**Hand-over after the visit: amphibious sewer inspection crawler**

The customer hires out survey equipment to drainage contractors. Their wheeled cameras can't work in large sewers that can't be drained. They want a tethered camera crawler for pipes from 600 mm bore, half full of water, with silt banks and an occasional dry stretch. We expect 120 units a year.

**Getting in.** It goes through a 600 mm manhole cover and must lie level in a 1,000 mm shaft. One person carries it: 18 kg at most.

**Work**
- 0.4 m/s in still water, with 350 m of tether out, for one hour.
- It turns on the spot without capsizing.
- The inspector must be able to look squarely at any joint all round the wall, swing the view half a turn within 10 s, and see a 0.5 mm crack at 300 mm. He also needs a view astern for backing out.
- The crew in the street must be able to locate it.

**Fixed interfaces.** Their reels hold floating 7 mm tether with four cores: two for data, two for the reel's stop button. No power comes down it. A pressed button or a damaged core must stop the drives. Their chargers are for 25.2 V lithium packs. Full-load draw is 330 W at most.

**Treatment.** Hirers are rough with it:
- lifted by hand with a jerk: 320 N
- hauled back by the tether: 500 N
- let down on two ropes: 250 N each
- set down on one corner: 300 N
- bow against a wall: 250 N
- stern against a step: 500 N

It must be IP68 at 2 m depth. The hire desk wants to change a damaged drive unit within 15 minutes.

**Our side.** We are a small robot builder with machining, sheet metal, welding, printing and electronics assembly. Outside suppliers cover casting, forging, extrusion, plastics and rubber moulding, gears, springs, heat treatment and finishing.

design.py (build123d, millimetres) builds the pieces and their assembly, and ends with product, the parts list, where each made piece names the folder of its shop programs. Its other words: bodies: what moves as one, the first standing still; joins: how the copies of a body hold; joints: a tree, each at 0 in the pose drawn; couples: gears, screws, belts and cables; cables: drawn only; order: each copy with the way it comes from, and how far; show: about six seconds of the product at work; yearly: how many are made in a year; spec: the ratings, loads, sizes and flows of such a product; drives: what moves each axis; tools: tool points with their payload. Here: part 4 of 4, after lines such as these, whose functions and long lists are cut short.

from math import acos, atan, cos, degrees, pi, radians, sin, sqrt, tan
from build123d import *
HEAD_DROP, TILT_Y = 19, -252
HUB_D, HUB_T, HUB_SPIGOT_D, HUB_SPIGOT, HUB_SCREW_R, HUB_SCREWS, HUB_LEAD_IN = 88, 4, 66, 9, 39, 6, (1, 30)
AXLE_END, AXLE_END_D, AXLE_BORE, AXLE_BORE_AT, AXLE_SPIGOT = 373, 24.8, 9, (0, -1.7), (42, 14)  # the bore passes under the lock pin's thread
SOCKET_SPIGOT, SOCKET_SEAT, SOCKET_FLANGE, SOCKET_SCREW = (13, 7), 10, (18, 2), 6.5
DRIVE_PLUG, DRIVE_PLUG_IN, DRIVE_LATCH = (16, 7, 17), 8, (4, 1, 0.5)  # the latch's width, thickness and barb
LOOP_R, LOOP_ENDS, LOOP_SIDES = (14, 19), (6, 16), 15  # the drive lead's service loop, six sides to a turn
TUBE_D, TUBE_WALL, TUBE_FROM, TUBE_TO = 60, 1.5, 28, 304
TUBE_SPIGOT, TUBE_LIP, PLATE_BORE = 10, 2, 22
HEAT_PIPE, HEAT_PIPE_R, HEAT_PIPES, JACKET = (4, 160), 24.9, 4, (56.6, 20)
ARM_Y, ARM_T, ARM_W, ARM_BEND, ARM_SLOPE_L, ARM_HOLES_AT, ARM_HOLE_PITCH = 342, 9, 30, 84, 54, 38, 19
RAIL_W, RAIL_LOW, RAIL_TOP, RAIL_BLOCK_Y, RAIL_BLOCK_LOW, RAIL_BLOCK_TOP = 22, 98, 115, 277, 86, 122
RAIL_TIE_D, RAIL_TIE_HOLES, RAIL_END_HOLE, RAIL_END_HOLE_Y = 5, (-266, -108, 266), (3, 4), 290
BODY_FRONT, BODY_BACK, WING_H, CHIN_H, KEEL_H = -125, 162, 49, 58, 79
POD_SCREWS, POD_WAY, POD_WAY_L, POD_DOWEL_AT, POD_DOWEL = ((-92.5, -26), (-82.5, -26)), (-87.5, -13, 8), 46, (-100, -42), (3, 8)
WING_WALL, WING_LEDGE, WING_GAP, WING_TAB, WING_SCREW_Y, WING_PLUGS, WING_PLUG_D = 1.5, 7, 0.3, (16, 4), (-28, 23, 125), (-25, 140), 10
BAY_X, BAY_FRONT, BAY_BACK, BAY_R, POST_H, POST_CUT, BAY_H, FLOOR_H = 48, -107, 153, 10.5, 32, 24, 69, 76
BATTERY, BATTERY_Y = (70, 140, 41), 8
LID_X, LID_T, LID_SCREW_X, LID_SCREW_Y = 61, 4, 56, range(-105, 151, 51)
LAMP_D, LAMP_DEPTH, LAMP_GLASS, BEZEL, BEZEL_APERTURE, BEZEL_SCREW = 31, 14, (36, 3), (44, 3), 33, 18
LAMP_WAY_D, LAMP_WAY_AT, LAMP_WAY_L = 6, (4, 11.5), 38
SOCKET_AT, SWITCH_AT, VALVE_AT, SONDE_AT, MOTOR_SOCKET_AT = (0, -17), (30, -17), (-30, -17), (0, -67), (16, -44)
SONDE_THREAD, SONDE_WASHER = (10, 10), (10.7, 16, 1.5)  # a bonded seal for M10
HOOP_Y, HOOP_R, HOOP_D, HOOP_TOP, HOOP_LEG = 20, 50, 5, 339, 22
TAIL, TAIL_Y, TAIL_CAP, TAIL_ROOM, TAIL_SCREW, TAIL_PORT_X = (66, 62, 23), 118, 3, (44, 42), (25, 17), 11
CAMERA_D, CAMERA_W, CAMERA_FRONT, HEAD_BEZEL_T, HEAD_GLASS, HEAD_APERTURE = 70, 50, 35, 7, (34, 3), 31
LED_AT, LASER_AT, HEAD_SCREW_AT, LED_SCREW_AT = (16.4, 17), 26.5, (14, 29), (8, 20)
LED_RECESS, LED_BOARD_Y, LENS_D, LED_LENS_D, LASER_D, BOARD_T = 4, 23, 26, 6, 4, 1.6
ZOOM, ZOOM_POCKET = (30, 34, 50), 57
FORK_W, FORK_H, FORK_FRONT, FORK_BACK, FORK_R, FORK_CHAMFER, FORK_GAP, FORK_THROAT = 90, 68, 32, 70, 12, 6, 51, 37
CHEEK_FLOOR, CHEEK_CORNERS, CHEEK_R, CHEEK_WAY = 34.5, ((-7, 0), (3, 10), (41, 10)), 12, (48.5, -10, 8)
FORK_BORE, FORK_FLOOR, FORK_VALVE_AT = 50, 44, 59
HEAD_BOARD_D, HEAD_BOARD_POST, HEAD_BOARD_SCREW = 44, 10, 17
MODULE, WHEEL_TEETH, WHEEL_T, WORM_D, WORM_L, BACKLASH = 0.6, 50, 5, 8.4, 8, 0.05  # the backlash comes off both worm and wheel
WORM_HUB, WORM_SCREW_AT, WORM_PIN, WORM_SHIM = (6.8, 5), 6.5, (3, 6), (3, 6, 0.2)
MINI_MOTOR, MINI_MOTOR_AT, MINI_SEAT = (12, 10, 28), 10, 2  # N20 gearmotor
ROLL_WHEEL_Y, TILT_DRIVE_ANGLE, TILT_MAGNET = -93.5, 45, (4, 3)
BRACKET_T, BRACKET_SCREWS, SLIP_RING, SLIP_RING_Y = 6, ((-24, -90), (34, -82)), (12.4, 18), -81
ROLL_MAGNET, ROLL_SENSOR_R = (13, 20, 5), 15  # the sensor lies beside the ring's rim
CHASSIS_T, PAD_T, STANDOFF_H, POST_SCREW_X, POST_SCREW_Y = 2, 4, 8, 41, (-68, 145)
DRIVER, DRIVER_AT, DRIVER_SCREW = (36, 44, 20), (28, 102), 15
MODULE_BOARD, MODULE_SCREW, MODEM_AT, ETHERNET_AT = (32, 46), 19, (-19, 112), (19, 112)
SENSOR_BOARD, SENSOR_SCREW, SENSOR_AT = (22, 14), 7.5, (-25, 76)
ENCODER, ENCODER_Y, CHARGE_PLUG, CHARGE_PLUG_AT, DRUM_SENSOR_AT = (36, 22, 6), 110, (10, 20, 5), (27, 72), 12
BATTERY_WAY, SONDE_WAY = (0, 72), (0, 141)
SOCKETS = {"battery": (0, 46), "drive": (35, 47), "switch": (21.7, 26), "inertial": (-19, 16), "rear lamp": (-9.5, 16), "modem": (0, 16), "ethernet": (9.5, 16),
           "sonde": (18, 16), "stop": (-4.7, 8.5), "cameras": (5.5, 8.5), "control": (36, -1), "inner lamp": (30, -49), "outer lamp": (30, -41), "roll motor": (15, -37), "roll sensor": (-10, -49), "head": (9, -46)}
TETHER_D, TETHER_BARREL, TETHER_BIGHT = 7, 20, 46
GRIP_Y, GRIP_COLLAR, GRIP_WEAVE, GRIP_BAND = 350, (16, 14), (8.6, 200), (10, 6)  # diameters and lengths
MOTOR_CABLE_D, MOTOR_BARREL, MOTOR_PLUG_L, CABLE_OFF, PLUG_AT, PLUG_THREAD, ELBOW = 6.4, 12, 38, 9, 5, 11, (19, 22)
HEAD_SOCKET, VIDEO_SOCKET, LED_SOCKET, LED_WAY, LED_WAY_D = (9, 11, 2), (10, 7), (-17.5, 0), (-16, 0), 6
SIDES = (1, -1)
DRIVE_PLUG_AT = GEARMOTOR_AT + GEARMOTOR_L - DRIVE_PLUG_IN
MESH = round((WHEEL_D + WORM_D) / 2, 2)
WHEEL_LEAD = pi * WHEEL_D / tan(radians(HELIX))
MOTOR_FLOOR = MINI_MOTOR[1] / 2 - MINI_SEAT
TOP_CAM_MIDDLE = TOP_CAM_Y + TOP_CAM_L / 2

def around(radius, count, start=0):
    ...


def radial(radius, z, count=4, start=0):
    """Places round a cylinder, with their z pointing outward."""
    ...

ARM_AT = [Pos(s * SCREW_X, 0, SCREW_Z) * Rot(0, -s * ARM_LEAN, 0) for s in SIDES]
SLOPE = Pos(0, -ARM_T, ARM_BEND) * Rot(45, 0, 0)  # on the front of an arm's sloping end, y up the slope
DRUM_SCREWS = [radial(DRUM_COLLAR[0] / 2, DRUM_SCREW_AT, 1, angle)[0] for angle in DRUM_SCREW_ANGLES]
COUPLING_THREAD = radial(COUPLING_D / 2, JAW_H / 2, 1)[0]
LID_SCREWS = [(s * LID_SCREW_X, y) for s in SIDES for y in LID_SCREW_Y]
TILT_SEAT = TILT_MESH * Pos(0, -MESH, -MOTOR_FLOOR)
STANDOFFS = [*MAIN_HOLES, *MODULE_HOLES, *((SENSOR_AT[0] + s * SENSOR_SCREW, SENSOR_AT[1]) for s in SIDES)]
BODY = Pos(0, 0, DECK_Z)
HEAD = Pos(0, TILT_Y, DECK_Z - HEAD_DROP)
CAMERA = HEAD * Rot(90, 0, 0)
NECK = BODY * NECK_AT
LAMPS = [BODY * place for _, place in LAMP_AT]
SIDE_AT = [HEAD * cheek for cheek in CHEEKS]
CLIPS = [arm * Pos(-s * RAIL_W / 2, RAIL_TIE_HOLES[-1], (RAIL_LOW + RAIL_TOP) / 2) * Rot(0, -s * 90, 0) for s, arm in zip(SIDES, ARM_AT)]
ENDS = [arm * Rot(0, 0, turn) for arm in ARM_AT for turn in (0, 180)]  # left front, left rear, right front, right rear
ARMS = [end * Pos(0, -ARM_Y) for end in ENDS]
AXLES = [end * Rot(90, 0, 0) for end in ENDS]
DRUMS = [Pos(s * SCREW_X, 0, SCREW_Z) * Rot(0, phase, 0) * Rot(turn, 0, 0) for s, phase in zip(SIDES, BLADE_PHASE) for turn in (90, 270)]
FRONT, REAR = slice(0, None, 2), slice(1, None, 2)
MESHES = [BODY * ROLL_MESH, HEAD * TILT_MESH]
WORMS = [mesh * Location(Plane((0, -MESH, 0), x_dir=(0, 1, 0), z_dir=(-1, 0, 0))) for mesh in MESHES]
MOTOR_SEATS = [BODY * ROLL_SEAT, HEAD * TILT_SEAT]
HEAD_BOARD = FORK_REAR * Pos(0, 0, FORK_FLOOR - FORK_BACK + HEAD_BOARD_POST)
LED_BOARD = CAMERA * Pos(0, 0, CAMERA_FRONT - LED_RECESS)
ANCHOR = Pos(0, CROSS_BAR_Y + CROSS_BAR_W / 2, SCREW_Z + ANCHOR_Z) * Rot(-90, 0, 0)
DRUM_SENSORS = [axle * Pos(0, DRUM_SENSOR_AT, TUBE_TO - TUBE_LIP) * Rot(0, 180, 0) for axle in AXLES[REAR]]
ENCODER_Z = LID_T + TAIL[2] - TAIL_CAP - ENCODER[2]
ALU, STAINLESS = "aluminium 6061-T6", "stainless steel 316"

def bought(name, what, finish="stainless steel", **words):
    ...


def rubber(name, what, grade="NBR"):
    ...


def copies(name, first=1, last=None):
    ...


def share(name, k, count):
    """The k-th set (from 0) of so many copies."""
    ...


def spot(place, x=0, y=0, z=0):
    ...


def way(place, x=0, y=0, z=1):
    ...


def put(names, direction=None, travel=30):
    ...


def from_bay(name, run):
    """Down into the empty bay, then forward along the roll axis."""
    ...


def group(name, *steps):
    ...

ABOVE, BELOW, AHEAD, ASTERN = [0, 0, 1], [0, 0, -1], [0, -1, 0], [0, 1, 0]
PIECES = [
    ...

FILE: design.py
    *(rubber(name, f"O-ring {size}, NBR, in a face groove") for name, size in (("Lid seal", "224 x 2"), ("Top camera seal", "30 x 1.5"), ("Tail seal", "65 x 1.5"),
                                                                               ("Cover seal", "66 x 1.5"), ("Bezel seal", "56 x 1"), ("Pod seal", "23 x 1.5"))),
    *(bought(name, size) for name, size in {
        "Lid screw": "ISO10642 M4x10", "Lamp screw": "ISO7380 M2.5x8", "Face screw": "ISO10642 M3x8", "Fitting screw": "ISO4762 M3x8", "Lug screw": "ISO4762 M4x12",
        "Hoop screw": "ISO7380 M4x12", "Chassis screw": "ISO7380 M4x8", "Driver screw": "ISO7380 M3x6", "Board screw": "ISO7380 M3x6", "Neck screw": "ISO4762 M3x10",
        "Spindle screw": "ISO4762 M3x10", "Slip ring screw": "ISO4026 M2x3", "Bracket screw": "ISO4762 M4x8", "Worm set screw": "ISO4026 M2x3",
        "Clamp screw": "ISO4762 M2x10", "Cover screw": "ISO10642 M2.5x8", "Head board screw": "ISO7380 M2.5x6", "Wheel screw": "ISO4762 M2x22",
        "Trunnion screw": "ISO4762 M2x20", "LED board screw": "ISO4762 M2x5", "Bezel screw": "ISO4762 M2x12", "Rail screw": "ISO4762 M5x20",
        "Nose screw": "ISO4762 M6x12", "Tube screw": "ISO7380 M4x8", "Gearmotor screw": "ISO4762 M5x20", "Coupling set screw": "ISO4026 M3x4",
        "Hub screw": "ISO7380 M4x10", "Rail dowel": "ISO2338 4x12", "Worm pin": "ISO2338 3x6", "Cross bar screw": "ISO4762 M5x16", "Pod screw": "ISO7380 M4x20",
        "Wing screw": "ISO4762 M4x10", "Holder screw": "ISO4762 M2.5x10", "Pod dowel": "ISO2338 3x8", "Arm dowel": "ISO2338 3x10", "Tilt dowel": "ISO2338 2x6",
        "Latch dowel": "ISO2338 3x10", "Socket screw": "ISO4762 M2.5x6", "Tail cone screw": "ISO4762 M4x12"}.items()),
    *(bought(name, size, "blackened steel", material=STAINLESS) for name, size in (("Arm screw", "ISO4762 M4x12"), ("Latch screw", "ISO4762 M4x16"), ("Drum screw", "ISO7380 M4x10"))),
]
HALVES = copies("Left drum half", 1, 2) + copies("Right drum half", 1, 2)
AXLE_NAMES = ["Front axle-1", "Rear axle-1", "Front axle-2", "Rear axle-2"]
PODS, WINGS = ["Left lamp pod-1", "Right lamp pod-1"], ["Left wing-1", "Right wing-1"]


def screw_body(k):
    counts = {"Drive disc": 1, "Coupling": 1, "Coupling spider": 1, "Coupling set screw": 1, "Gearmotor shaft": 1, "Key": 1, "Insert": 2 * HUB_SCREWS, "Hub": 2, "Hub seal": 2,
              "Hub screw": 2 * HUB_SCREWS, "Screw bearing outer": 2, "Hub circlip": 2, "Screw seal": 4, "Drum seal": 2, "Drum screw": 2 * len(DRUM_SCREWS)}
    return HALVES[2 * k:2 * k + 2] + [copy for name, count in counts.items() for copy in share(name, k, count)]


def all_of(counts):
    return [copy for name, count in counts.items() for copy in copies(name, 1, count)]


# Screws get medium threadlocker, and those in aluminium under water an insulating paste. The screw bearings slide on their axles; a shoulder and a circlip locate each rear one.
# The drum screws are only snugged, and work as pins: 23 N each at peak torque, 2 MPa in the collar.
JOINS = [
    *([f"Screw bearing outer-{e + 1}", f"Hub-{e + 1}", "press"] for e in range(4)),
    *([seal, f"Hub-{e + 1}", "press"] for e in range(4) for seal in share("Screw seal", e, 2)),
    *([f"Seal sleeve-{e + 1}", AXLE_NAMES[e], "press"] for e in range(4)),  # with sealant, flush with the axle's step
    *([pipe, f"Rear axle-{k + 1}", "glue"] for k in range(2) for pipe in share("Heat pipe", k, HEAT_PIPES)),  # thermal adhesive; they slide into the jacket in thermal grease
    *([f"Motor jacket-{k}", f"Gearmotor-{k}", "glue"] for k in (1, 2)),  # thermal adhesive
    *([f"Drum sensor-{k}", f"Rear axle-{k}", "glue"] for k in (1, 2)),
    *([insert, HALVES[e], "press"] for e in range(4) for insert in share("Insert", e, HUB_SCREWS)),  # knurled, and melted in with heat
    *([f"Drive plug-{k}", f"Gearmotor-{k}", "snap"] for k in (1, 2)),
    *([f"Coupling spider-{k}", f"Coupling-{k}", "press"] for k in (1, 2)),  # stretched on dry; the disc's jaws slide into it with silicone grease
    *([pin, f"Arm-{e + 1}", "press"] for e in range(4) for pin in share("Latch dowel", e, 2)),
    *([pin, "Body-1", "press"] for pin in copies("Rail dowel", 1, 4) + copies("Pod dowel", 1, 2)),
    *([pin, f"Rail-{k + 1}", "press"] for k in range(2) for pin in share("Arm dowel", k, 4)),
    *([pin, "Clutch hub-1", "press"] for pin in copies("Tilt dowel", 1, 2)),
    *([bung, WINGS[k], "press"] for k in range(2) for bung in share("Wing plug", k, len(WING_PLUGS))),
    *([f"Cable clip-{k}", f"Rail-{k}", "press"] for k in (1, 2)),
    *([led, PODS[k], "glue"] for k in range(2) for led in share("Lamp LED", k, 2)),  # thermal adhesive
    *([post, "Chassis-1", "press"] for post in copies("Standoff", 1, len(STANDOFFS))),  # self-clinching
    *([f"{name}-{k}", "Neck-1", "press"] for name in ("Roll bearing outer", "Roll seal") for k in (1, 2)),  # grease between the seals
    *([f"Tilt bearing outer-{k}", "Fork-1", "press"] for k in (1, 2)),
    *([eye, "Hoop-1", "crimp"] for eye in copies("Hoop eye", 1, 2)),
    *([part, "Head bezel-1", "glue"] for part in ("Window-2", *copies("LED lens", 1, 4), *copies("Laser", 1, 2))),
    *([f"Head motor-{k}", f"Motor clamp-{k}", "clamp"] for k in (1, 2)),
    *([f"Worm pin-{k}", f"Worm-{k}", "press"] for k in (1, 2)),
    ["Worm post-1", "Roll bracket-1", "glue"], ["Worm post-2", "Fork-1", "glue"],  # retaining compound, which sets once the pin has aligned the post
    *([f"Clutch ring-{k}", seat, "press"] for k, hub in ((1, "Spindle-1"), (2, "Clutch hub-1")) for seat in (hub, f"Worm wheel-{k}")),  # they slip above 1.8 N m
    *([clip, seat, "snap"] for clip, seat in (("Spindle circlip-1", "Spindle-1"), *((f"Axle circlip-{k}", f"Rear axle-{k}") for k in (1, 2)))),
    *([f"Hub circlip-{k}", f"Hub-{k}", "snap"] for k in range(1, 5)),
    ["Tether grip-1", "Quick link-1", "linked"], ["Quick link-1", "Tow eye-3", "linked"],
    ["Window-1", "Top camera barrel-1", "glue"], ["Charge plug-1", "Chassis-1", "glue"], ["Video encoder-1", "Tail housing-1", "glue"],
    ["Battery pad-1", "Chassis-1", "glue"], ["Camera pad-1", "Camera housing-1", "glue"], ["Top camera pad-1", "Top camera box-1", "glue"],
    ["Slip ring rotor-1", "Spindle-1", "glue"],  # soft silicone, which takes up the run-out
    ["Roll magnet-1", "Spindle-1", "glue"], ["Tilt magnet-1", "Clutch hub-1", "glue"],  # the angles are read behind the clutches
    ["Angle sensor-1", "Slip ring holder-1", "glue"], ["Angle sensor-2", "Side cover-1", "glue"], ["Lid bush-1", "Lid-1", "glue"],
]


def lamp_steps(k):
    return [put(share(name, k, count), way(LAMPS[k])) for name, count in (("Lamp LED", 1), ("Reflector", 1), ("Lamp seal", 1), ("Lamp glass", 1), ("Lamp bezel", 1), ("Lamp screw", 4))]


def pod_steps(k):
    """A ball-end driver reaches the screws over the bay's far wall, 15 degrees off their axis."""
    n, outward = k + 1, [SIDES[k], 0, 0]
    return [group(f"pod {n}", put(PODS[k]), *lamp_steps(2 * k), *lamp_steps(2 * k + 1), put(f"Pod seal-{n}", [-SIDES[k], 0, 0], 15)),
            put(f"Pod dowel-{n}", outward), put(f"@pod {n}", outward), put(share("Pod screw", k, 2), [-SIDES[k], 0, 0], 25)]


def wing_steps(k):
    return [group(f"wing {k + 1}", put(WINGS[k]), put(share("Wing plug", k, len(WING_PLUGS)), [-SIDES[k], 0, 0])),
            put(f"@wing {k + 1}", [SIDES[k], 0, 0], 50), put(share("Wing screw", k, len(WING_SCREW_Y)), BELOW, 80)]

def worm_drive_steps(k):
    n, up, along = k + 1, way(MOTOR_SEATS[k]), way(WORMS[k])
    return [put(f"Worm post-{n}", up), group(f"worm {n}", put(f"Worm-{n}"), put(f"Worm pin-{n}", along)),
            group(f"worm drive {n}", put([f"Head motor-{n}", f"Head motor shaft-{n}"]), put(f"Worm shim-{n}", along), put(f"@worm {n}", along),
                  put(f"Worm set screw-{n}", way(WORMS[k], -1, 0, 0), 10)),
            {"put": [f"@worm drive {n}"], "path": [way(MOTOR_SEATS[k], WORM_PIN[1] / 2 + 0.1, 0, 0), way(MOTOR_SEATS[k], z=30)]},
            put(f"Motor clamp-{n}", up), put(share("Clamp screw", k, 2), up)]


def cheek_steps(k, names):
    return [put(name, way(SIDE_AT[k])) for name in names]


def hub_steps(e):
    n, outward, inward = e + 1, way(AXLES[e]), way(AXLES[e], z=-1)
    return [put(f"Hub-{n}"), put([f"Screw bearing outer-{n}", f"Screw bearing inner-{n}"], inward), put(f"Hub circlip-{n}", inward), put(AXLE_NAMES[e], inward, 100),
            *([put(f"Axle circlip-{n // 2}", outward, 70)] if e % 2 else []), put(f"Seal sleeve-{n}", outward, 70), *(put(seal, outward, 70) for seal in share("Screw seal", e, 2)),
            put(f"Seal guard-{n}", outward, 50), put(f"Hub seal-{n}", inward, 50)]


def arm_steps(e):
    n, outward, on_slope = e + 1, way(AXLES[e]), way(ARMS[e] * SLOPE)
    return [put(share("Arm dowel", e, 2), on_slope), put(f"Arm-{n}", on_slope), put(share("Arm screw", e, 4), on_slope),
            put(share("Latch dowel", e, 2), outward), put(f"Latch block-{n}", outward), put(share("Latch screw", e, 2), outward), put(f"Lock ring-{n}", way(ENDS[e]))]


def drum_steps(e):
    screws = zip(share("Drum screw", e, len(DRUM_SCREWS)), DRUM_SCREWS)
    return [group(f"half {e + 1}", put(HALVES[e]), put(share("Insert", e, HUB_SCREWS), way(DRUMS[e]))),
            put(f"Drum seal-{e + 1}", way(DRUMS[e])), put(f"@half {e + 1}", way(DRUMS[e])), *(put(name, way(DRUMS[e] * place), 25) for name, place in screws)]


def screw_steps(k):
    """The arms stay on the rail; a whole screw slides up into their slots, and its two lock pins draw it home."""
    n, front, rear, away = k + 1, 2 * k, 2 * k + 1, way(ARM_AT[k], z=-1)
    tube_screws = [put(name, way(AXLES[rear] * place), 15) for name, place in zip(share("Tube screw", k, 8), radial(TUBE_D / 2, 0) * 2)]
    return [
        put(share("Rail dowel", k, 2), away), put(f"Rail-{n}", away), put(share("Rail screw", k, 4), away), *arm_steps(front), *arm_steps(rear),
        group(f"motor {n}", put([f"Gearmotor-{n}", f"Gearmotor shaft-{n}"]), put(f"Motor jacket-{n}", ASTERN, 40), put(f"Motor plate-{n}", AHEAD, 50),
              put(share("Gearmotor screw", k, 4), AHEAD), put(f"Key-{n}", way(DRUMS[rear], 1, 0, 0), 30), put(f"Coupling-{n}", AHEAD),
              put(f"Coupling set screw-{n}", way(DRUMS[rear] * COUPLING_THREAD)), put(f"Coupling spider-{n}", AHEAD), put(f"Drive plug-{n}", ASTERN)),
        group(f"socket {n}", put(f"Axle socket-{n}"), put(f"Socket seal-{n}", AHEAD)),
        # The socket's crimped tails pass the axle and are clicked into their plugs. They reach out of the tube, so the motor is plugged and unplugged outside it.
        group(f"drive {n}", *hub_steps(rear), put(f"@socket {n}", ASTERN), put(share("Socket screw", k, 4), ASTERN), put(f"Drum sensor-{n}", AHEAD),
              put(share("Heat pipe", k, HEAT_PIPES), AHEAD), put(f"Carrier tube-{n}", AHEAD, 170), *tube_screws[4:], put(f"@motor {n}", AHEAD, 170), *tube_screws[:4]),
        group(f"front hub {n}", *hub_steps(front)),
        # The drum is turned until the disc's jaws find the spider's free windows.
        group(f"screw {n}", put(f"Drive disc-{n}"), *drum_steps(front), *drum_steps(rear),
              put(f"@drive {n}", ASTERN, 340), put(share("Hub screw", rear, HUB_SCREWS), ASTERN), put(f"@front hub {n}", AHEAD, 50), put(share("Hub screw", front, HUB_SCREWS), AHEAD),
              put(f"Nose cone-{n}", AHEAD, 40), put(f"Nose washer-{n}", AHEAD, 70), put(f"Nose screw-{n}", AHEAD, 70)),
        put(f"@screw {n}", away, 110), *(put(f"Lock pin-{e + 1}", way(ENDS[e]), 100) for e in (front, rear)),
        put(f"Axle plug-{n}", ASTERN), put(f"Tail cone-{n}", ASTERN, 50), put(share("Tail cone screw", k, 2), ASTERN, 50),
        put(f"Motor plug-{n}", ASTERN), put(f"Cable clip-{n}", way(CLIPS[k]), 15),
    ]


ORDER = [
    put("Body-1"),
    *(put(name, ASTERN) for name in ("Relief valve-1", "Sonde washer-1", "Sonde-1", "Motor socket-1", "Motor socket-2")),
    group("neck", put("Neck-1"), put(["Roll bearing outer-1", "Roll bearing inner-1"], AHEAD), put(["Roll bearing outer-2", "Roll bearing inner-2"], ASTERN),
          put("Roll seal-1", AHEAD), put("Roll seal-2", AHEAD), put("Neck seal-1", ASTERN)),
    put("@neck", AHEAD), put(copies("Neck screw", 1, 4), AHEAD, 60),
    group("roll drive", put("Roll bracket-1"), *worm_drive_steps(0)),
    put("@roll drive", ABOVE, 70), put(copies("Bracket screw", 1, 2), ABOVE, 60),
    *pod_steps(0), *pod_steps(1), *wing_steps(0), *wing_steps(1),
    *(group(f"wheel {k + 1}", put(f"Worm wheel-{k + 1}"), put(f"Clutch ring-{k + 1}", way(MESHES[k]))) for k in range(2)),
    group("tilt wheel", put("Clutch hub-1"), put(copies("Tilt dowel", 1, 2), way(SIDE_AT[0], z=-1)), put("@wheel 2", way(SIDE_AT[0], z=-1))),
    group("bezel", put("Head bezel-1"), put("Window-2", ASTERN), put(copies("LED lens", 1, 4) + copies("Laser", 1, 2), ASTERN)),
    # The LED board's lead is plugged into its back before the board is laid in.
    group("camera", put("Camera housing-1"), put("Camera pad-1", AHEAD, 70), put("Zoom block-1", AHEAD, 70), put("LED board-1", AHEAD), put(copies("LED board screw", 1, 2), AHEAD),
          put("Bezel seal-1", AHEAD), put("@bezel", AHEAD), put(copies("Bezel screw", 1, 4), AHEAD), *(put(f"Trunnion seal-{k + 1}", way(SIDE_AT[k])) for k in range(2))),
    # The slip ring's lead is plugged onto the head board before the spindle closes the head; its slack stows in the spindle.
    group("spindle", put("Spindle-1"), put(["Slip ring-1", "Slip ring rotor-1"], ASTERN), put("Spindle seal-1", AHEAD)),
    group("head", put("Fork-1"),
          *(step for k in range(2) for step in cheek_steps(k, (f"Tilt seal-{k + 1}", [f"Tilt bearing outer-{k + 1}", f"Tilt bearing inner-{k + 1}"]))),
          put("@camera", AHEAD, 80), *cheek_steps(1, ("Trunnion-1", copies("Trunnion screw", 1, 2))), *worm_drive_steps(1),
          {**put("@tilt wheel", way(SIDE_AT[0]), 30), "lead": WHEEL_LEAD, "at": spot(HEAD)}, *cheek_steps(0, (copies("Wheel screw", 1, 2), "Tilt magnet-1")),
          group("left cover", put("Side cover-1"), put("Angle sensor-2", way(SIDE_AT[0], z=-1))),
          *cheek_steps(0, ("Cover seal-1", "@left cover", share("Cover screw", 0, 4))), *cheek_steps(1, ("Cover seal-2", "Side cover-2", share("Cover screw", 1, 4))),
          put(copies("Head standoff", 1, 2), ASTERN, 40), put("Head board-1", ASTERN), put(copies("Head board screw", 1, 2), ASTERN), put("Fill valve-2", BELOW),
          put("@spindle", ASTERN), put(copies("Spindle screw", 1, 4), ASTERN)),
    put("@head", AHEAD, 130),
    from_bay("Roll sleeve-1", 60), {**from_bay("@wheel 1", 36), "lead": WHEEL_LEAD, "at": spot(NECK)}, from_bay("Spindle circlip-1", 30), from_bay("Roll magnet-1", 26),
    group("holder", put("Slip ring holder-1"), put("Angle sensor-1", AHEAD)),
    from_bay("@holder", 24), put(copies("Holder screw", 1, 2), ABOVE, 50), put("Slip ring screw-1", ABOVE),
    put("Battery-1", ABOVE, 90),
    group("chassis", put("Chassis-1"), put(copies("Standoff", 1, len(STANDOFFS)), BELOW), put(["Battery grommet-1", "Grommet-1", "Charge plug-1"], ABOVE), put("Battery pad-1", BELOW),
          put(copies("Motor driver", 1, 2), BELOW), put(copies("Driver screw", 1, 4), ABOVE),
          put(["Main board-1", "Modem-1", "Ethernet switch-1", "Inertial unit-1"], ABOVE), put(copies("Board screw", 1, len(STANDOFFS)), ABOVE)),
    # The motor sockets' long leads are plugged onto the drivers before the chassis is lowered.
    put("@chassis", ABOVE, 70), put(copies("Chassis screw", 1, 4), ABOVE, 50),
    *(put(name, ASTERN) for name in ("Tether socket-1", "Power switch-1", "Fill valve-1")),
    group("barrel", put("Top camera barrel-1"), put("Window-1", ASTERN, 40), put("Barrel seal-1", ASTERN)),
    group("top camera", put("Top camera box-1"), put("Top camera pad-1", AHEAD), put("Top camera-1", AHEAD), put("@barrel", AHEAD, 40), put("Top camera face-1", AHEAD, 40), put(copies("Face screw", 1, 4), AHEAD)),
    group("tail", put("Tail housing-1"), put("Video encoder-1", BELOW), put(["Rear camera-1", "Rear lamp-1"], ASTERN)),
    group("hoop", put("Hoop-1"), put(copies("Hoop eye", 1, 2), BELOW)),
    group("lid", put("Lid-1"), put("Lid bush-1", BELOW), put(["Top camera seal-1", "Tail seal-1"], ABOVE), put("@top camera", ABOVE), put(copies("Fitting screw", 1, 2), BELOW), put("@tail", ABOVE),
          put(copies("Fitting screw", 3, 6), BELOW), put(copies("Hoop lug", 1, 2), ABOVE), put(copies("Lug screw", 1, 4), ABOVE), put("@hoop", ABOVE),
          *(put(f"Hoop screw-{k + 1}", [s, 0, 0]) for k, s in enumerate(SIDES)), put("Lid seal-1", BELOW)),
    put("@lid", ABOVE), put(copies("Lid screw", 1, len(LID_SCREWS)), ABOVE),
    *screw_steps(0), *screw_steps(1),
    put("Cross bar-1", ABOVE), *(put(f"{name}-{k + 1}", way(arm)) for name in ("Cross bar screw", "Tow eye") for k, arm in enumerate(ARM_AT)),
    put("Tow eye-3", ASTERN), put("Tether plug-1", ASTERN), put("Tether grip-1", ASTERN), {"put": ["Quick link-1"], "in_place": "opened"},
]


CORES = ("red rubber", "black rubber")
PLUG_TOP = CHASSIS_T + CHARGE_PLUG[2] - POST_H


def cable(d, *corners, finish="black rubber"):
    """A lead along straight runs between corners (body, point), each bent at a little over three diameters."""
    points = [Vector(point) for _, point in corners]
    runs = [(b - a).normalized() for a, b in zip(points, points[1:])]
    through = [(corners[0][0], points[0], runs[0])]
    for (body, _), point, before, after in zip(corners[1:], points[1:], runs, runs[1:]):
        cut = 3.2 * d * tan(radians(before.get_angle(after)) / 2)
        through += [(body, point - before * cut, before), (body, point + after * cut, after)] if cut > 0.01 else [(body, point, after)]
    through.append((corners[-1][0], points[-1], runs[-1]))
    return {"d": d, "finish": finish, "through": [[body, [round(v, 3) for v in point], [round(v, 4) for v in run]] for body, point, run in through]}


def twin(d, *corners, pitch=2, turn=0):
    """A red and a black core side by side, along x or at this angle to it."""
    apart = Vector(pitch / 2, 0).rotate(Axis.Z, turn)
    return [cable(d, *((body, Vector(point) + s * apart) for body, point in corners), finish=finish) for s, finish in zip(SIDES, CORES)]


def on(body, place, *points):
    return [(body, spot(place, *point)) for point in points]


def in_hull(*points):
    return on("hull", BODY, *points)


def from_socket(name, high=-8, s=1):
    """Out of a plug on the main board, and up to the height at which the lead runs."""
    x, y = SOCKETS[name]
    return in_hull((s * x, y, -17), (s * x, y, high))


def drive_lead(axle):
    """The axle socket's tails, three phases and a bundle of seven signal cores, coiled behind the motor with 200 of slack."""
    (lead_r, coil_r), (straight, lead), plug_end, floor = LOOP_R, LOOP_ENDS, DRIVE_PLUG_AT + DRIVE_PLUG[2], TUBE_TO - TUBE_LIP
    first, last, wires = floor - straight - lead, plug_end + straight + lead, []
    for k, (d, (x, y)) in enumerate(zip((2.4, 2.4, 2.4, 3), around(AXLE_BORE / 2 - 2, 4, 45))):
        coil = [(*around(coil_r if 0 < n < LOOP_SIDES else lead_r, 1, 45 + 90 * k + 60 * n)[0], first + (last - first) * n / LOOP_SIDES) for n in range(LOOP_SIDES + 1)]
        wires.append(cable(d, *on("hull", axle * Pos(AXLE_BORE_AT), (x, y, AXLE_END - SOCKET_SPIGOT[1]), (x, y, floor - straight)),
                           *on("hull", axle, *coil, (-x, -y, plug_end + straight), (-x, -y, plug_end))))
    return wires


def side_cables(k):
    s, rear, (drive_x, drive_y), drivers = SIDES[k], AXLES[REAR][k], SOCKETS["drive"], DRIVER_AT[1] - DRIVER[1] / 2
    socket_x, socket_z, plug_end = s * MOTOR_SOCKET_AT[0], MOTOR_SOCKET_AT[1], BODY_BACK + PLUG_AT + MOTOR_PLUG_L
    beside, high, elbow = -s * (RAIL_W / 2 + CABLE_OFF), (RAIL_LOW + RAIL_TOP) / 2, AXLE_END + PLUG_AT + ELBOW[0]
    (way_y, way_z, _), well = POD_WAY, -62
    wires = drive_lead(rear)
    for offset, finish in zip((2.5 * s, -2.5 * s), CORES):
        x, down = s * (drive_x + offset), s * (drive_x + 4 + offset / 2)
        wires.append(cable(2.4, *in_hull((x, drive_y, -20), (x, drive_y + 12, -20), (down, 70, -20), (down, 70, -41), (down, drivers, -41)), finish=finish))
    wires.append(cable(2, *from_socket("control", -9, s), *in_hull((s * 44.5, 9, -9), (s * 44.5, 62, -9), (s * 44.5, 62, -48), (s * 44.5, drivers, -48))))
    wires.append(cable(2.2, *in_hull((socket_x, BODY_BACK - 8, socket_z), (socket_x, 141, socket_z), (socket_x, 141, well), (socket_x, 90, well), (2 * socket_x, 90, well),
                                     (2 * socket_x, 134, well), (2 * socket_x, 134, socket_z), (2 * socket_x, drivers + DRIVER[1], socket_z))))  # flat, with 150 of slack
    wires.append(cable(MOTOR_CABLE_D, *in_hull((socket_x, plug_end - 12, socket_z), (socket_x, plug_end + 14, socket_z)),
                       *on("hull", ARM_AT[k], (beside, RAIL_TIE_HOLES[-1] - 17, high), (beside, ARM_Y - 30, high), (1.1 * beside, AXLE_END, 55), (0, elbow, 38), (0, elbow, ELBOW[1] - 10))))
    wires.append(cable(1.2, *on("hull", DRUM_SENSORS[k], (0, 0, 2.5)),
                       *on("hull", rear, (0, DRUM_SENSOR_AT, TUBE_TO - 14), (*AXLE_BORE_AT, TUBE_TO - 14), (*AXLE_BORE_AT, AXLE_END - SOCKET_SPIGOT[1]))))
    wires += twin(1.2, *from_socket("inner lamp", s=s), *in_hull((s * 38, way_y - 1, way_z + 1)),
                  *on("hull", LAMPS[2 * k], (s * LAMP_WAY_AT[0], LAMP_WAY_AT[1] + 0.5, 2.5 - LAMP_WAY_L), (s * LAMP_WAY_AT[0], 10, -LAMP_DEPTH)), turn=s * 45)
    wires += twin(1.2, *from_socket("outer lamp", s=s), *in_hull((s * 41, -55, -8), (s * 42, way_y + 1.5, way_z - 1.5), (s * (LID_X + POD_WAY_L - 2), way_y + 1.5, way_z - 1.5)), turn=s * 45)
    return wires


def head_cables():
    (v, z, _), under_cover, tip = CHEEK_WAY, FORK_W / 2 - 1.5, ROLL_WHEEL_Y - 1.5
    plug, low, high, plug_v = HEAD_SOCKET[0] + 2, -HEAD_SOCKET[1], -HEAD_SOCKET[2], FORK_FLOOR + HEAD_BOARD_POST - 4
    motor_end = spot(TILT_SEAT, MINI_MOTOR_AT + MINI_MOTOR[2] - 3, -MINI_MOTOR[0] / 2, MOTOR_FLOOR + 2)
    return [
        cable(3, *on("fork", BODY, (0, tip, -HEAD_DROP)), *on("fork", HEAD_BOARD, (0, 0, BOARD_T))),
        cable(1.2, *on("fork", BODY, (2.2, tip, -HEAD_DROP)), *on("fork", HEAD_BOARD, (2.2, 0, 9.5), (*VIDEO_SOCKET, 9.5), (*VIDEO_SOCKET, BOARD_T + 2))),
        cable(1.4, *on("fork", HEAD, (plug, plug_v, low), (19, v, z - 1.2), (motor_end[0], v, z - 1.2), (motor_end[0], v, 1), motor_end)),
        cable(1.2, *on("fork", HEAD, (plug, plug_v, high), (19, v - 2, z + 1.2), (under_cover, v - 2, z + 1.2), (under_cover, 40, -15), (under_cover, 18, -15), (under_cover, 5, -2))),
        cable(2, *on("fork", HEAD, (-plug, plug_v, low), (-19, v + 1.2, z), (-under_cover, v + 1.2, z), (-under_cover, 42, 15), (-under_cover, 19, 16), (-under_cover, 1.5, 0)),
              *on("camera", HEAD, (-CHEEK_FLOOR + 4, 1.5, 0), (-ZOOM[0] / 2, 1.5, 0))),
        cable(1.4, *on("fork", HEAD, (-plug, plug_v, high), (-19, v - 1.8, z + 1), (3 - under_cover, v - 1.8, z + 1), (3 - under_cover, 38, 12), (3 - under_cover, 17, 13), (3 - under_cover, -1.5, 0)),
              *on("camera", CAMERA, (4 - CHEEK_FLOOR, 0, 1.5), (LED_SOCKET[0], 0, 1.5), (*LED_SOCKET, CAMERA_FRONT - LED_RECESS))),
        *(core for s in SIDES for core in twin(0.6, *on("camera", LED_BOARD, (0, s * (LED_BOARD_Y - 2), BOARD_T + 0.3), (0, s * (LASER_AT - 1.7), BOARD_T + 1)))),
    ]


# Supply, all
#   25.2 V, 17 A (26 A for a second): battery, XT60 plug, 20 A fuse on the main board. A 3 A fuse and the power switch feed the converters, and so
#     the relays' coils. The battery charges in place, through two pins of the tether socket and its own charge plug.
#   25.2 V, 2 x 8 A (12.5 A peak): one relay for each motor driver, by XT30 plugs and 1.5 mm2 cores. Each driver takes PWM, direction and speed pulses by
#     its control lead. One cable, plugged at the hull's back and at the axle, carries its gearmotor's phases, Hall sensors and thermistor, and the drum's
#     humidity alarm, which the control lead passes on.
#   Stop: the reel's button opens a loop of two tether cores and a 270 ohm end resistor. A window comparator, behind a clamp and a filter, holds a transistor
#     in the relays' coil circuit on only from 215 to 570 ohms: a cut, a short and the kilohms of a wet plug all stop. Whatever the controller does,
#     both relays drop and the head's two bridges lose their 12 V. The controller has a second transistor in series, and reads the loop and the contacts.
#   25.2 V, 0.4 A: a 700 mA current source for the four wing LEDs, in series.
#   12 V, 2 A of 3 A: step-down converter for rear lamp, sonde, modem, Ethernet switch, video encoder, top and rear cameras, the roll motor's bridge, and
#     through the slip ring the head board: tilt motor's bridge, zoom block, and a 630 mA current source for the head's four 1 W LEDs.
#   5 V, 0.5 A: a regulator on each board for its controller, its motor's encoder, its angle sensor, its gas pressure sensor, the inertial unit and the lasers.
#   Video: the zoom block, through the slip ring, and the rear camera feed the encoder; it and the top camera feed the switch, and the switch the modem.
CABLES = [
    # A bight between plug and grip keeps all pull off the plug, and is too short to reach the blades.
    cable(TETHER_D, *in_hull(*((x, BODY_BACK + y, SOCKET_AT[1]) for x, y in ((0, 51), (0, 86), (-TETHER_BIGHT, 96), (-TETHER_BIGHT, 146)))),
          *on("hull", ANCHOR, (0, 0, 60), (0, 0, GRIP_WEAVE[1] + 130), (0, 25, GRIP_WEAVE[1] + 190))),
    *twin(3.2, *in_hull((*BATTERY_WAY, BATTERY[2] - FLOOR_H), (*BATTERY_WAY, -18), (*SOCKETS["battery"], -18)), pitch=7),
    *twin(1.4, *in_hull((3, BODY_BACK - 12, SOCKET_AT[1] + 3), (17, 128, -12.5), (17, 110, -12.5), (28, 96, -12.5), (28, 79, -12.5), (28, 79, PLUG_TOP))),  # charging
    cable(2, *in_hull((CHARGE_PLUG_AT[0], 66, PLUG_TOP), (CHARGE_PLUG_AT[0], 66, -16), (5, 76.5, -16), (5, 76.5, BATTERY[2] - FLOOR_H))),
    *twin(1, *from_socket("stop", -14), *in_hull((-4.7, 20, -14), (-7.5, 32, -11), (-7.5, 62, -11), (-4.7, 78, -14.5), (-1, 95, -13.5), (-1, BODY_BACK - 12, -13.5)), pitch=1.3),
    *twin(1.4, *from_socket("switch"), *in_hull((SOCKETS["switch"][0], 118, -8), (SWITCH_AT[0], 132, SWITCH_AT[1]), (SWITCH_AT[0], BODY_BACK - 20, SWITCH_AT[1]))),
    cable(2.5, *in_hull((0, BODY_BACK - 12, SOCKET_AT[1]), (0, 141, SOCKET_AT[1]), (-10, 134, SOCKET_AT[1]), (-10, MODEM_AT[1] + 14, SOCKET_AT[1]))),
    cable(2.5, *in_hull((MODEM_AT[0] + 14, 118, -19), (ETHERNET_AT[0] - 14, 118, -19))),
    cable(1.6, *from_socket("modem"), *in_hull((0, 80, -8), (-7, 101, -8), (-7, 101, -14))),
    cable(1.6, *from_socket("ethernet"), *in_hull((6, 34, -8), (6, 80, -8), (12, 101, -8), (12, 101, -16))),
    cable(1.6, *from_socket("inertial"), *in_hull((*SENSOR_AT, -8), (*SENSOR_AT, -20))),
    *twin(1, *from_socket("sonde"), *in_hull((19, 34, -8), (19, 60, -8), (19, 60, -27), (0, 90, -27), (*SONDE_WAY, -27), (*SONDE_WAY, SONDE_AT[1]),
                                             (0, BODY_BACK + SONDE_WASHER[2] - SONDE_THREAD[1], SONDE_AT[1])), pitch=1.3),
    *twin(1.2, *from_socket("rear lamp"), *in_hull((-TAIL_PORT_X, 110, -8), (-TAIL_PORT_X, 110, 14), (-TAIL_PORT_X, TAIL_Y + 15, 14))),
    cable(1.2, *in_hull((TAIL_PORT_X, TAIL_Y + 9, 14), (TAIL_PORT_X, 114, 14), (TAIL_PORT_X, 114, ENCODER_Z))),
    *twin(1, *in_hull((SOCKETS["cameras"][0] - 2, SOCKETS["cameras"][1], -17), (3.5, SOCKETS["cameras"][1], -8), (2.8, 24, -8), (2.8, 84, -8), (TAIL_PORT_X, 116, -8), (TAIL_PORT_X, 116, 11),
                      (TAIL_PORT_X, TAIL_Y + 9, 11)), pitch=1.3),
    cable(2.5, *in_hull((TAIL_PORT_X, 106, ENCODER_Z), (TAIL_PORT_X, 106, -16))),
    *twin(1, *from_socket("cameras", -14), *in_hull((4.7, 20, -14), (1.5, 32, -11), (1.5, 80, -11), (3, 108, -11), (3, 108, ENCODER_Z)), pitch=1.3),
    *twin(1, *in_hull((SOCKETS["cameras"][0] + 2, SOCKETS["cameras"][1], -17), (7.5, SOCKETS["cameras"][1], -8), (1.5, TOP_CAM_MIDDLE - 1, -8), (1.5, TOP_CAM_MIDDLE - 1, 11), (1.5, -51, 16)), pitch=1.3),
    cable(2, *in_hull((-1, -51, 20.5), (-1, TOP_CAM_MIDDLE + 2, 11), (-1, TOP_CAM_MIDDLE + 2, -11.5), (4.7, -30, -11.5), (4.7, 74, -11.5), (24, 88, -19), (24, 98, -19))),
    cable(1.6, *in_hull((-1.5, SLIP_RING_Y + SLIP_RING[1], -HEAD_DROP), (-1.5, -58, -HEAD_DROP), (-4.7, -48, -12), (-4.7, 104, -12), (-4.7, 104, ENCODER_Z))),
    cable(1.4, *from_socket("head"), *in_hull((6, -57, -8), (1.5, -57, -HEAD_DROP), (1.5, SLIP_RING_Y + SLIP_RING[1], -HEAD_DROP))),
    cable(1.6, *from_socket("roll motor"), *in_hull((18, -62, -8), (44, ROLL_WHEEL_Y, -8), (44, ROLL_WHEEL_Y, -HEAD_DROP - MESH),
                                                    (MINI_MOTOR_AT + MINI_MOTOR[2], ROLL_WHEEL_Y, -HEAD_DROP - MESH))),
    cable(1.2, *from_socket("roll sensor"), *in_hull((-14, SLIP_RING_Y - 1.2, -8), (-14, SLIP_RING_Y - 1.2, -HEAD_DROP - ROLL_SENSOR_R), (-5, SLIP_RING_Y - 1.2, -HEAD_DROP - ROLL_SENSOR_R))),
    *side_cables(0), *side_cables(1), *head_cables(),
]

product = {
    "name": "Twin-screw amphibious sewer inspection crawler",
    "yearly": 120,
    "pieces": {name: words for piece in PIECES for name, words in piece.items()},
    "bodies": {
        "hull": ["Body-1"],
        "left screw": screw_body(0),
        "right screw": screw_body(1),
        "fork": ["Head motor-2", "Motor clamp-2", "Clamp screw-3", "Clamp screw-4", "Worm post-2", "Fill valve-2", "Angle sensor-2", *all_of({
            "Fork": 1, "Side cover": 2, "Cover seal": 2, "Cover screw": 8, "Head standoff": 2, "Head board": 1, "Head board screw": 2, "Tilt seal": 2, "Tilt bearing outer": 2,
            "Spindle": 1, "Spindle seal": 1, "Spindle screw": 4, "Roll bearing inner": 2, "Roll sleeve": 1, "Worm wheel": 1, "Clutch ring": 1, "Spindle circlip": 1,
            "Roll magnet": 1, "Slip ring rotor": 1})],
        "camera": ["Window-2", "Worm wheel-2", "Clutch ring-2", *all_of({
            "Camera housing": 1, "Camera pad": 1, "Zoom block": 1, "LED board": 1, "LED board screw": 2, "Bezel seal": 1, "Head bezel": 1, "LED lens": 4, "Laser": 2,
            "Bezel screw": 4, "Trunnion": 1, "Trunnion seal": 2, "Tilt dowel": 2, "Tilt bearing inner": 2, "Clutch hub": 1, "Wheel screw": 2, "Trunnion screw": 2, "Tilt magnet": 1})],
        **{body: [f"{name}-{n}" for name in ("Worm", "Head motor shaft", "Worm set screw", "Worm pin", "Worm shim")] for n, body in ((1, "roll worm"), (2, "tilt worm"))},
    },
    "joins": JOINS,
    "joints": [
        *({"name": name, "type": "hinge", "on": "hull", "moves": name, "at": spot(arm), "axis": ASTERN} for name, arm in zip(("left screw", "right screw"), ARM_AT)),
        {"name": "head roll", "type": "hinge", "on": "hull", "moves": "fork", "at": spot(NECK), "axis": AHEAD},
        {"name": "head tilt", "type": "hinge", "on": "fork", "moves": "camera", "at": spot(HEAD), "axis": [1, 0, 0], "range": [-90, 90]},
        *({"name": name, "type": "hinge", "on": on, "moves": name, "at": spot(worm), "axis": way(worm)} for name, on, worm in zip(("roll worm", "tilt worm"), ("hull", "fork"), WORMS)),
    ],
    "couples": [
        {"follows": "roll worm", "drive": "head roll", "ratio": WHEEL_TEETH, "between": ["Worm-1", "Worm wheel-1"]},
        {"follows": "tilt worm", "drive": "head tilt", "ratio": WHEEL_TEETH, "between": ["Worm-2", "Worm wheel-2"]},
    ],
    # Afloat at 16 kg the water stands 27 above the screws' axes. The righting moment is about 4.4 N m at 15 degrees of heel, and with the closed wings it lasts to about 65.
    # A turn on the spot heels it with 2.2 N m; beyond 10 degrees on the inertial unit the controller cuts the turning torque back.
    # Each gearmotor sheds 45 W at full load, 0.85 K/W through jacket, heat pipes and axle to the water; its thermistor limits the current on dry ground.
    # Screws: 0.36 N m x 20 x 0.8 at 200 rpm, and 0.43 m/s at half slip.
    # Head: 0.03 N m x 50 x 0.35 at 5 rpm; the 4 degree worms hold without a brake.
    "drives": [
        *({"joint": name, "by": [f"Gearmotor-{n}", f"Gearmotor shaft-{n}"], "rated": 5, "peak": 10, "speed": 1200} for n, name in ((1, "left screw"), (2, "right screw"))),
        *({"joint": name, "by": [f"Head motor-{n}", f"Head motor shaft-{n}"], "rated": 0.5, "peak": 1, "speed": 30} for n, name in ((1, "head roll"), (2, "head tilt"))),
    ],
    "tools": [{"on": "Head bezel-1", "at": spot(CAMERA, z=CAMERA_FRONT + HEAD_BEZEL_T), "payload_kg": 0}],  # the head only looks
    "cables": CABLES,
    "order": ORDER,
    "show": [
        {"light": True, "seconds": 0.4},
        {"move": {"left screw": 720, "right screw": -720}, "seconds": 1.8, "steady": True},
        {"move": {"left screw": 1080, "right screw": -1080, "head tilt": -80}, "seconds": 1.2},
        {"move": {"head roll": 360}, "seconds": 2.4},
        {"move": {"left screw": 1440, "right screw": -1080, "head tilt": 45}, "seconds": 1.2},
        {"move": {"left screw": 1800, "right screw": -1440, "head tilt": 0}, "seconds": 1},
    ],
    # 330 W is full load; cruising afloat takes about 120 W, so the battery's 176 Wh last over an hour. Hull and head hold dry gas at 0.5 bar; the hull vents at 1 bar.
    "spec": {"grams": 15000, "volts": 25.2, "watts": 330, "ip": 68, "loads": [
        {"on": "Hoop-1", "newtons": 320, "way": ABOVE, "at": [0, HOOP_Y, HOOP_TOP]},  # lifted with a jerk
        {"on": "Tow eye-3", "newtons": 500, "way": ASTERN},  # hauled back and up a shaft by its tether
        *({"on": eye, "newtons": 250, "way": pull} for eye in copies("Tow eye", 1, 2) for pull in (ABOVE, ASTERN)),  # let down on ropes, from level to nose down
        {"on": "Arm-1", "newtons": 300, "way": ABOVE},  # set down on one corner
        {"on": "Nose cone-1", "newtons": 250, "way": ASTERN},
        {"on": "Tail cone-1", "newtons": 500, "way": AHEAD},  # hauled back against a step
        {"in": "Body-1", "bar": 0.5}]},
}
